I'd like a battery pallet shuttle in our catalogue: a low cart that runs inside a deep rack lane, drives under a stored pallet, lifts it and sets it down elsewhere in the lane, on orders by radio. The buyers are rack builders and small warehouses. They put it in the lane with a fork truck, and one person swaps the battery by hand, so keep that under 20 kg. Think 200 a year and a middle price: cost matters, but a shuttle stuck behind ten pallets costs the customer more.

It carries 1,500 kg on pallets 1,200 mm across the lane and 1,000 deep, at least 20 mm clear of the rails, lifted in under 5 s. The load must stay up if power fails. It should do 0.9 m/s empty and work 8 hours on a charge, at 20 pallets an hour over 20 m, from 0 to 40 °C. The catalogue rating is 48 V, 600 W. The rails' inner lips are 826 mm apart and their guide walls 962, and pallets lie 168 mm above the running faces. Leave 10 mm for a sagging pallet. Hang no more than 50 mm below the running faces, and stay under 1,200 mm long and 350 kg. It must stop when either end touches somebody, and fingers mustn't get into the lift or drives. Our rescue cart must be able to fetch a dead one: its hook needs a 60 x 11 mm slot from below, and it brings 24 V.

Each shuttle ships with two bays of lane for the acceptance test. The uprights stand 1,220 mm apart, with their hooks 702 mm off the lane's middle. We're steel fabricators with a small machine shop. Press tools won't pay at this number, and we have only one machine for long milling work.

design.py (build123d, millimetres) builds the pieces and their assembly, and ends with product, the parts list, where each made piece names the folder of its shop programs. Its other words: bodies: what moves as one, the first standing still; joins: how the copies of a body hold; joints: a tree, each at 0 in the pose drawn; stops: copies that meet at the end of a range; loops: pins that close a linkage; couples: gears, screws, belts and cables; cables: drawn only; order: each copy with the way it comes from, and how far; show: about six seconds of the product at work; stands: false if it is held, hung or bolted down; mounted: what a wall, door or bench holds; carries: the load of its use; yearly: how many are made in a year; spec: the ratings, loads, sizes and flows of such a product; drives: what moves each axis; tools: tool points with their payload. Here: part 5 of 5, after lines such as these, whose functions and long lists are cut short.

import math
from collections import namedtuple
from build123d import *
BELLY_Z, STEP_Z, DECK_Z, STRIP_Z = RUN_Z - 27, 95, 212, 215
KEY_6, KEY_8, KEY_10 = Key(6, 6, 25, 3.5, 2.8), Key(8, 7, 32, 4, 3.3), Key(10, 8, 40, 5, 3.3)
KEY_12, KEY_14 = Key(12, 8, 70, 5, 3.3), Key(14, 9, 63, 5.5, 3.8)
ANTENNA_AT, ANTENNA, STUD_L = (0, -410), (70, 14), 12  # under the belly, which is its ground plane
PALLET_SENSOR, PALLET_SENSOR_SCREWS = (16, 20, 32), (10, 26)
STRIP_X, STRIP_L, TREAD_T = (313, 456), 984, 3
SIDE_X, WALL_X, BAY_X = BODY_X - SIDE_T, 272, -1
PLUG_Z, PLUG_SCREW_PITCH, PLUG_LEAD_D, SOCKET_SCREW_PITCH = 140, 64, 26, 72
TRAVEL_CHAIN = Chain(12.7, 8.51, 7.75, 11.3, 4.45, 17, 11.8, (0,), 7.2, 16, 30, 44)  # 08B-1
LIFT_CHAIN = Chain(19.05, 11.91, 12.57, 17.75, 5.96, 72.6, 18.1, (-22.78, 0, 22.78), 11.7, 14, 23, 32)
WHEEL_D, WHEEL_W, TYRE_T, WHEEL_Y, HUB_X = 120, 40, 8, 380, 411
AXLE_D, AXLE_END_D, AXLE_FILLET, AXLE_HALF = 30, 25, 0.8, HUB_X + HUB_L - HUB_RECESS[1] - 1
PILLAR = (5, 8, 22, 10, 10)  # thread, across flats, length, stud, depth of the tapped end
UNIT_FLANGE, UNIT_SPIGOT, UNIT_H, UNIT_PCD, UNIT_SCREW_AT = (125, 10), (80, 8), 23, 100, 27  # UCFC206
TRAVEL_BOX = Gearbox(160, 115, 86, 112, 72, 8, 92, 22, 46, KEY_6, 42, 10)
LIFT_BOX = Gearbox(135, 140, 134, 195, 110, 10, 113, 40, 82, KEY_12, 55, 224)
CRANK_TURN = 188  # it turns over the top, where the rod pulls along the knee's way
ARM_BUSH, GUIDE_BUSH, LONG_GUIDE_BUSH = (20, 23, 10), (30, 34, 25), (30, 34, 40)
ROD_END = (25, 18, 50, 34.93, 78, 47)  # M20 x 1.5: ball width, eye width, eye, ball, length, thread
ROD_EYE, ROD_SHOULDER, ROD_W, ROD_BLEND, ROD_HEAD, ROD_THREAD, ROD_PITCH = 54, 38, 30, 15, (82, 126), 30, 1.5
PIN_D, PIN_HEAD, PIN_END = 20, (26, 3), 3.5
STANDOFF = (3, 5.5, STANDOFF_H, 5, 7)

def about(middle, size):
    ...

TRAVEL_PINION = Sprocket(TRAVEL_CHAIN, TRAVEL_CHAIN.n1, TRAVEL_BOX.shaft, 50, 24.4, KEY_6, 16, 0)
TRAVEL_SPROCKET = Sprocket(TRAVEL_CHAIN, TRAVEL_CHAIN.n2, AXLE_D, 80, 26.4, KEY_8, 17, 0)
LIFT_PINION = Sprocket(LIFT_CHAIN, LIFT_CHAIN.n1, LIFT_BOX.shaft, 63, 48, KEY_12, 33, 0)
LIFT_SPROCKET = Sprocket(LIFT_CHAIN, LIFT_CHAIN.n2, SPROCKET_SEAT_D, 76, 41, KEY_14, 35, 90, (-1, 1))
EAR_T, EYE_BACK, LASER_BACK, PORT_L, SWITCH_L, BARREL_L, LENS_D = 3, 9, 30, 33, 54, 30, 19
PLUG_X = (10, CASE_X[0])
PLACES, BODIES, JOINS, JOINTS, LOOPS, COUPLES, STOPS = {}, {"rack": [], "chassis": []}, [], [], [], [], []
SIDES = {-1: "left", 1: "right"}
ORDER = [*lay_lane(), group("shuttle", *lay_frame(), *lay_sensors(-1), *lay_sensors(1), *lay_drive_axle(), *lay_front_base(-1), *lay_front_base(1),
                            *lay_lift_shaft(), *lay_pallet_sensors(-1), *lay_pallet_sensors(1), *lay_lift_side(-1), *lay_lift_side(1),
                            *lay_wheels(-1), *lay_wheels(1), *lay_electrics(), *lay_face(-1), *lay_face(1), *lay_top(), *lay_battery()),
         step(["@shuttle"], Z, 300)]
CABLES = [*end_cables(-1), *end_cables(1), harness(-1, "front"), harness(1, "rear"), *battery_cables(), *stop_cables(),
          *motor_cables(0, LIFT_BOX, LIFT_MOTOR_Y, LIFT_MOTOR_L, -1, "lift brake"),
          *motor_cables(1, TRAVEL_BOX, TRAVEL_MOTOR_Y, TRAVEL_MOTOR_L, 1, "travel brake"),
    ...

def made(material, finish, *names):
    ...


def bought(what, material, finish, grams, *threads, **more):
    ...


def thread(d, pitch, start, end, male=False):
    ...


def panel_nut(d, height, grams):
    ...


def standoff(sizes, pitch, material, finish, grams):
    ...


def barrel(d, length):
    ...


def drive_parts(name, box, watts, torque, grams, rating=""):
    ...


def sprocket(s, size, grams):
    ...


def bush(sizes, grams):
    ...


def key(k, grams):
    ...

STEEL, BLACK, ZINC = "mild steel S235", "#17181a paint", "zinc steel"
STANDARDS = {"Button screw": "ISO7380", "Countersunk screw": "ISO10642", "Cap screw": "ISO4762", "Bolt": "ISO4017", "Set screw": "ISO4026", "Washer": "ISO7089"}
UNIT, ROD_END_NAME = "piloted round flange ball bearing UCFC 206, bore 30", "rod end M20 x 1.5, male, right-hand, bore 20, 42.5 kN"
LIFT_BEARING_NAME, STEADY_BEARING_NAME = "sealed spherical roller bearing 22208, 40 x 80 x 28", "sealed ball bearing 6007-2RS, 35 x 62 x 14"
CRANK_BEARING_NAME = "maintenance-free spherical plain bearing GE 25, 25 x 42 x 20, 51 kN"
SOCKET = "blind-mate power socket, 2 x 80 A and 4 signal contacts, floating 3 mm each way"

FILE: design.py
PALLET_THREADS = [thread(3, 0.5, (-PALLET_SENSOR[0] / 2, 0, -z), (8 - PALLET_SENSOR[0] / 2, 0, -z)) for z in PALLET_SENSOR_SCREWS]
ROLLER = "polyurethane guide roller 50 x 20 with ball bearings, bore 10"
P_CLIP_NAME = "P-clip 8 mm, band 12 wide, rubber-lined steel, M5"
EYE, CAP_EYE = "photoelectric sensor 24 V, red light, background suppression", "miniature photoelectric sensor 24 V, red light, 1 m"
PIECES = {
    **made(STEEL, BLACK, "Floor plate", "Side plate", "Inner wall", "End plate", "Cross wall", "Bay wall",
           "Lift motor wall", "Travel motor wall", "Tension bar", "Deck tab", "Battery rib", "Skid", "Left chain guard", "Right chain guard", "Tensioner pad"),
    **made("steel DC01", BLACK, "Deck", "Front fascia", "Rear fascia", "Lane target"),
    **made("steel DC01", "#94968f paint", "Lower panel"),
    **made("steel DC01", "#eeeee2 paint", "Battery case", "Battery side", "Battery plug side", "Battery lid"),
    **made("PC-ABS", "#dfdfd8 plastic", "Left cap", "Right cap"),
    **made("aluminium 6063-T6", "aluminium", "Bumper rail"),
    **made("aluminium 5052-H32", "aluminium", "Laser guard", "Name plate", "Tread strip", "Electrical plate"),
    **made("acrylic", "#8a1020 clear plastic", "Laser window"),
    **made("PET", "white plastic", "Number disc"),
    **made("rubber NBR", "black rubber", "Fork pad"),
    **made("TPU", "#c8781e plastic", "Tyre", "Drive tyre"),
    **made("steel C45", "blackened steel", "Stub axle", "Wheel hub", "Drive hub", "Drive axle", "Crank housing", "Crank rod", "Upper spacer", "Lower spacer",
           "Tie spacer", "Tail spindle"),
    **made("alloy steel 42CrMo4", "blackened steel", "Lift shaft", "Crank"),
    **made("steel C45", "bright steel", "Top pin", "Base pin", "Knee pin", "Guide post"),
    **made("structural steel S355", ZINC, "Toggle base", "Toggle arm", "Tie bar", "Guide block", "End washer", "Steady plate"),
    **made("structural steel S355", "dark grey paint", "Lift beam", "Beam plate", "Post head"),
    **made("steel DC01", "dark grey paint", "Skirt", "Outer skirt"),
    **made("acetal (POM)", "white plastic", "Chain shoe"),
    **made(STEEL, ZINC, "Chain slide", "Chain cover", "Roller bracket", "Roller pad", "Left sensor bracket", "Right sensor bracket",
           "Pallet bracket", "Lift flag", "Switch bracket"),
    **made("stainless steel 304", "#e8e8e0 paint", "Handle"),
    **made("FR4", "green plastic", "Interface board"),
    **made("structural steel S355", "#9aa3a6 zinc", "Rail"),
    **made(STEEL, "#e2701c paint", "Rail bracket", "Rail support", "End stop"),
    **drive_parts("Travel", TRAVEL_BOX, 600, 1.9, (1900, 3200, 600)),
    **drive_parts("Lift", LIFT_BOX, 500, 1.6, (1600, 14500, 3200), ", 650 N m, output on taper roller bearings, 12.5 kN radial"),
    "Travel pinion": sprocket(TRAVEL_PINION, "08B-1", 360), "Travel sprocket": sprocket(TRAVEL_SPROCKET, "08B-1", 1300),
    "Lift pinion": sprocket(LIFT_PINION, "60-3", 1700), "Lift sprocket": sprocket(LIFT_SPROCKET, "60-3", 4250),
    "Wheel sprocket": bought("plate sprocket 08B-1, 22 teeth, bore 48, four countersunk holes", "steel C45", "blackened steel", 210),
    "Travel chain": bought("roller chain 08B-1, simplex, 44 pitches", "steel", "grey steel", 390),
    "Wheel chain": bought("roller chain 08B-1, simplex, 44 pitches", "steel", "grey steel", 390),
    "Lift chain": bought("roller chain 60-3 (12A-3), triplex, 32 pitches", "steel", "grey steel", 2750),
    "Bearing unit": bought(UNIT, "cast iron", "green paint", 1150),
    "Bearing unit ring": bought(UNIT, "bearing steel 100Cr6", "bright steel", 140, thread(6, 1, (19.85, 0, UNIT_SCREW_AT), (AXLE_D / 2, 0, UNIT_SCREW_AT))),
    "Bearing inner ring": {"bought": "BEARING 6205"}, "Bearing outer ring": {"bought": "BEARING 6205"},
    "Lift bearing inner ring": bought(LIFT_BEARING_NAME, "bearing steel 100Cr6", "bright steel", 155),
    "Lift bearing outer ring": bought(LIFT_BEARING_NAME, "bearing steel 100Cr6", "bright steel", 420),
    "Steady bearing inner ring": bought(STEADY_BEARING_NAME, "bearing steel 100Cr6", "bright steel", 50),
    "Steady bearing outer ring": bought(STEADY_BEARING_NAME, "bearing steel 100Cr6", "bright steel", 110),
    "Crank bearing ring": bought(CRANK_BEARING_NAME, "bearing steel 100Cr6", "bright steel", 55),
    "Crank bearing ball": bought(CRANK_BEARING_NAME, "bearing steel 100Cr6", "chrome", 60),
    "Rod end": bought(ROD_END_NAME, ZINC, ZINC, 280, thread(PIN_D, ROD_PITCH, (0, 0, -ROD_END[4]), (0, 0, ROD_END[5] - ROD_END[4]), True)),
    "Rod end ball": bought(ROD_END_NAME, "bearing steel", "chrome", 90),
    "Guide roller": bought(ROLLER, "TPU", "#c8781e plastic", 90), "Guide roller core": bought(ROLLER, "bearing steel", "steel", 25),
    "Arm bush": bush(ARM_BUSH, 8), "Guide bush": bush(GUIDE_BUSH, 38), "Long guide bush": bush(LONG_GUIDE_BUSH, 61),
    "Key 6x25": key(KEY_6, 7), "Key 8x32": key(KEY_8, 13), "Key 10x40": key(KEY_10, 24), "Key 12x70": key(KEY_12, 51), "Key 14x63": key(KEY_14, 59),
    "Pin circlip": bought("shaft circlip DIN 471 20 x 1.2, groove 19 x 1.3", "spring steel", "blackened steel", 1.3, flexible=True),
    "Stub circlip": bought("shaft circlip DIN 471 25 x 1.2, groove 23.9 x 1.3", "spring steel", "blackened steel", 1.9, flexible=True),
    "Tail circlip": bought("shaft circlip DIN 471 35 x 1.5, groove 33 x 1.6", "spring steel", "blackened steel", 4, flexible=True),
    "Hub circlip": bought("bore circlip DIN 472 52 x 2, groove 55 x 2.15", "spring steel", "blackened steel", 8.8, flexible=True),
    "Housing circlip": bought("bore circlip DIN 472 80 x 2.5, groove 83.5 x 2.65", "spring steel", "blackened steel", 22, flexible=True),
    "Buffer": bought("polyurethane buffer 44 x 22 x 50, 95 Shore A, on a steel plate", "TPU", "black plastic", 95),
    "Reflector": bought("self-adhesive reflector foil for laser distance sensors, 200 x 80", "acrylic", "white plastic", 9),
    "Bumper": bought("safety edge 18 x 18 with sealed contact strip, normally closed, four wires, cut to length", "rubber EPDM", "#b9b524 rubber", 230),
    "Grommet": bought("edge grommet strip for 6 mm plate", "rubber EPDM", "black rubber", 22),
    "Motor wall grommet": bought("edge grommet strip for 12 mm plate", "rubber EPDM", "black rubber", 16),
    "Edge trim": bought("self-adhesive edge trim for 10 mm plate, cut to length", "rubber EPDM", "black rubber", 3),
    "Split grommet": bought("split cable grommet 14 x 11, bore 4", "rubber EPDM", "black rubber", 2),
    "P-clip band": bought(P_CLIP_NAME, ZINC, ZINC, 4.9), "P-clip liner": bought(P_CLIP_NAME, "rubber", "black rubber", 0.9, flexible=True),
    "Blanking plug": bought("snap-in plug for a 45 mm hole in 12 mm plate", "PA6", "black plastic", 5),
    "Cable bush": bought("cable sleeve grommet for a 6 mm hole, bore 4, 18 long", "rubber EPDM", "black rubber", 0.5),
    "Photo sensor": bought(EYE, "PBT-GF30", "black plastic", 18), "Photo sensor lens": bought(EYE, "acrylic", "#ff2038 plastic", 0.2),
    "Cap sensor": bought(CAP_EYE, "PBT-GF30", "black plastic", 10), "Cap sensor lens": bought(CAP_EYE, "acrylic", "#c01030 plastic", 0.2),
    "Laser sensor": bought("laser distance sensor 24 V 2 W, class 1, 50 m", "PBT-GF30", "black plastic", 80),
    "Pallet eye": bought("photoelectric sensor 24 V, background suppression at 200 mm", "PBT-GF30", "black plastic", 20, *PALLET_THREADS),
    "Pallet laser": bought("miniature laser distance sensor 24 V 1 W, class 1, 3 m", "PBT-GF30", "black plastic", 20, *PALLET_THREADS),
    "Collision sensor": bought("photoelectric sensor M18, short, 24 V", "PBT-GF30", "black plastic", 18, barrel(18, PORT_L)),
    "Rail sensor": bought("photoelectric sensor M12, 24 V, red light, background suppression at 30 mm, 1 kHz", "brass", "nickel", 25, barrel(12, SWITCH_L)),
    "Lift switch": bought("inductive proximity switch M12, 24 V, flush, 4 mm", "brass", "nickel", 25, barrel(12, SWITCH_L)),
    "Junction box": bought("CAN sensor junction box 24 V, 16 ports M8", "PBT-GF30", "dark grey plastic", 140),
    **{f"{c} lamp": bought(f"panel indicator lamp 22 mm, LED, 24 V DC, {c.lower()}", "brass", "nickel", 45, barrel(22, BARREL_L - 2))
       for c in ("White", "Green")},
    **{f"{c} lamp lens": bought(f"panel indicator lamp 22 mm, LED, 24 V DC, {c.lower()}", "PC", f"{f} plastic", 1.5)
       for c, f in (("White", "#e8f4ff"), ("Green", "#18e070"))},
    **{name: bought(f"panel push button 22 mm, flush, {action}, 5 A", "stainless steel 304", "stainless steel", 34, barrel(22, BARREL_L - 2))
       for name, action in (("Power button", "latching"), ("Reset button", "momentary"))},
    "Emergency stop button": bought("emergency stop button 16 mm, low 30 mm head, twist release, 2 NC", "PA6-GF30", "red plastic", 25, barrel(16, 12)),
    "Buzzer": bought("panel buzzer 16 mm, 24 V, 80 dB", "PC", "black plastic", 12, barrel(16, 12)),
    "Antenna": bought("low-profile puck antenna 433 MHz on an M16 stud", "ABS", "black plastic", 70, barrel(16, STUD_L)),
    "Release socket": bought("sealed panel socket M12, 4 pins, 4 A, M16 thread", "brass", "nickel", 30, barrel(16, STUD_L)),
    "Radio receiver": bought("two-way radio receiver 433 MHz, 24 V 1 W, with two safe stop contacts and a reset contact", "ABS", "grey plastic", 90),
    "DIN rail": bought("top-hat rail 35 x 7.5, EN 60715", "steel", ZINC, 80),
    "PLC": bought("compact PLC 24 V 6 W with two CAN ports", "PC-ABS V0", "dark grey plastic", 420),
    "Safety relay": bought("configurable safety relay 24 V, 20 pulsed inputs, 4 safe outputs of 2 A, status outputs", "PA6 V0", "yellow plastic", 260),
    "Converter": bought("DC-DC converter 48 V to 24 V, 5 A", "aluminium", "aluminium", 400),
    "Fuse block": bought("three fuse holders with cartridge fuses 40 A, 30 A and 10 A, 80 V DC", "PA6 V0", "light grey plastic", 230),
    "Servo driver": bought("servo driver 48 V, 20 A, 50 A peak, CAN, regenerating, with safe torque off and a separate 24 V logic input", "aluminium", "#2a4a7a paint", 750),
    "Contactor": bought("sealed DC contactor 100 A, coil 24 V 0.25 A, with mirror contact", "PA6-GF30 V0", "black plastic", 200),
    "Precharge relay": bought("precharge relay 80 V 10 A with a 47 ohm 25 W resistor, coil 24 V", "PA6-GF30 V0", "black plastic", 90),
    "Standoff": standoff(STANDOFF, 0.5, "brass", "brass", 2.5), "Cover pillar": standoff(PILLAR, 0.8, "steel", ZINC, 11),
    "Cell module": bought("LiFePO4 battery module of 8 prismatic cells, 24 V 30 Ah", "aluminium", "#2f6fc0 plastic", 5700),
    "Battery manager": bought("battery protection and management unit for 16 cells, 60 A, with fuse, thermistor and switch input", "aluminium", "red paint", 260),
    "Battery plug": bought("blind-mate power plug, 2 x 80 A and 4 signal pins", "PA6-GF30 V0", "dark grey plastic", 180,
                           *[thread(4, 0.7, (PLUG_X[1], y, 42), (PLUG_X[1] - 12, y, 42)) for y in about(0, PLUG_SCREW_PITCH)]),
    "Battery socket": bought(SOCKET, "PA6-GF30 V0", "dark grey plastic", 110,
                             *[thread(6, 1, (BAY_X, y, -24), (BAY_X + 15, y, -24)) for y in about(0, SOCKET_SCREW_PITCH)]),
    "Socket insert": bought(SOCKET, "PA6-GF30 V0", "dark grey plastic", 70),
    "Handle clip": bought("heavy one-hole saddle clip for 8 mm, band 12 x 2", "steel", "blackened steel", 7),
    "Sensor nut M12": panel_nut(12, 4, 4), "Sensor nut M18": panel_nut(18, 4, 8), "Panel nut M16": panel_nut(16, 4, 4), "Panel nut M22": panel_nut(22, 3, 4),
    "Lock nut M10": {"bought": "ISO7040 M10"}, "Lock nut M20": {"bought": "ISO4035 M20x1.5"},
    "Nut M8": {"bought": "ISO4032 M8"}, "Clinch nut M4": {"bought": "CLINCH M4"},
    **{name: {"bought": f"{STANDARDS[kind]} {size}", "finish": ZINC}
       for name in PLACES for kind, _, size in [name.split(",")[0].rpartition(" ")] if kind in STANDARDS},
}
PIECES["Crank rod"]["threads"] = [thread(PIN_D, ROD_PITCH, (ROD_HEAD[1], 0, 0), (ROD_HEAD[1] - ROD_THREAD, 0, 0))]

TRAVEL_RATIO = TRAVEL_BOX.ratio * TRAVEL_CHAIN.n2 / TRAVEL_CHAIN.n1  # 18.75: 1.0 m/s at 3000 rpm
LIFT_RATIO = LIFT_BOX.ratio * LIFT_CHAIN.n2 / LIFT_CHAIN.n1  # 368: a stroke in 3.8 s
TRAVEL_PULL, LIFT_TORQUE = 1.9 * TRAVEL_RATIO * 0.9 / (WHEEL_D / 2000), 1.6 * LIFT_RATIO * 0.86  # N, N m
TRAVEL_OVERLOAD, LIFT_OVERLOAD = 2.5, 2
PAYLOAD = 1500  # kg, half on each strip

product = {
    "name": "Two-way pallet shuttle",
    "yearly": 200,
    "pieces": PIECES,
    "bodies": BODIES,
    "joins": JOINS,
    "joints": JOINTS,
    "loops": LOOPS,
    "couples": COUPLES,
    "stops": STOPS,
    "drives": [{"joint": "travel", "by": ["Travel motor-1", "Travel rotor-1"], "rated": round(TRAVEL_PULL),
                "peak": round(TRAVEL_PULL * TRAVEL_OVERLOAD), "speed": 1000, "brake": True},
               {"joint": "lift", "by": ["Lift motor-1", "Lift rotor-1"], "rated": round(LIFT_TORQUE),
                "peak": round(LIFT_TORQUE * LIFT_OVERLOAD), "speed": round(3000 * 6 / LIFT_RATIO), "brake": True}],
    "tools": [{"on": f"Tread strip-{k + 1}", "at": [s * sum(STRIP_X) / 2, 0, STRIP_Z], "payload_kg": PAYLOAD / 2} for k, s in enumerate(SIDES)],
    "carries": [{"on": ["Tread strip-1", "Tread strip-2"], "newtons": round(PAYLOAD * 9.81)}],
    "cables": CABLES,
    "order": ORDER,
    "show": [{"move": {"lift": CRANK_TURN}, "seconds": 2}, {"move": {"travel": 1200}, "seconds": 1.5},
             {"move": {"lift": 0}, "seconds": 2}, {"move": {"travel": 0}, "seconds": 1.2}],
    "stands": False,
    "mounted": [name for name in BODIES["rack"] if name.startswith(("Rail bracket", "Rail support"))],  # on the rack's uprights
    "spec": {"grams": 353000, "volts": 48, "watts": 600, "run_hours": 8, "celsius": [0, 40]},
}
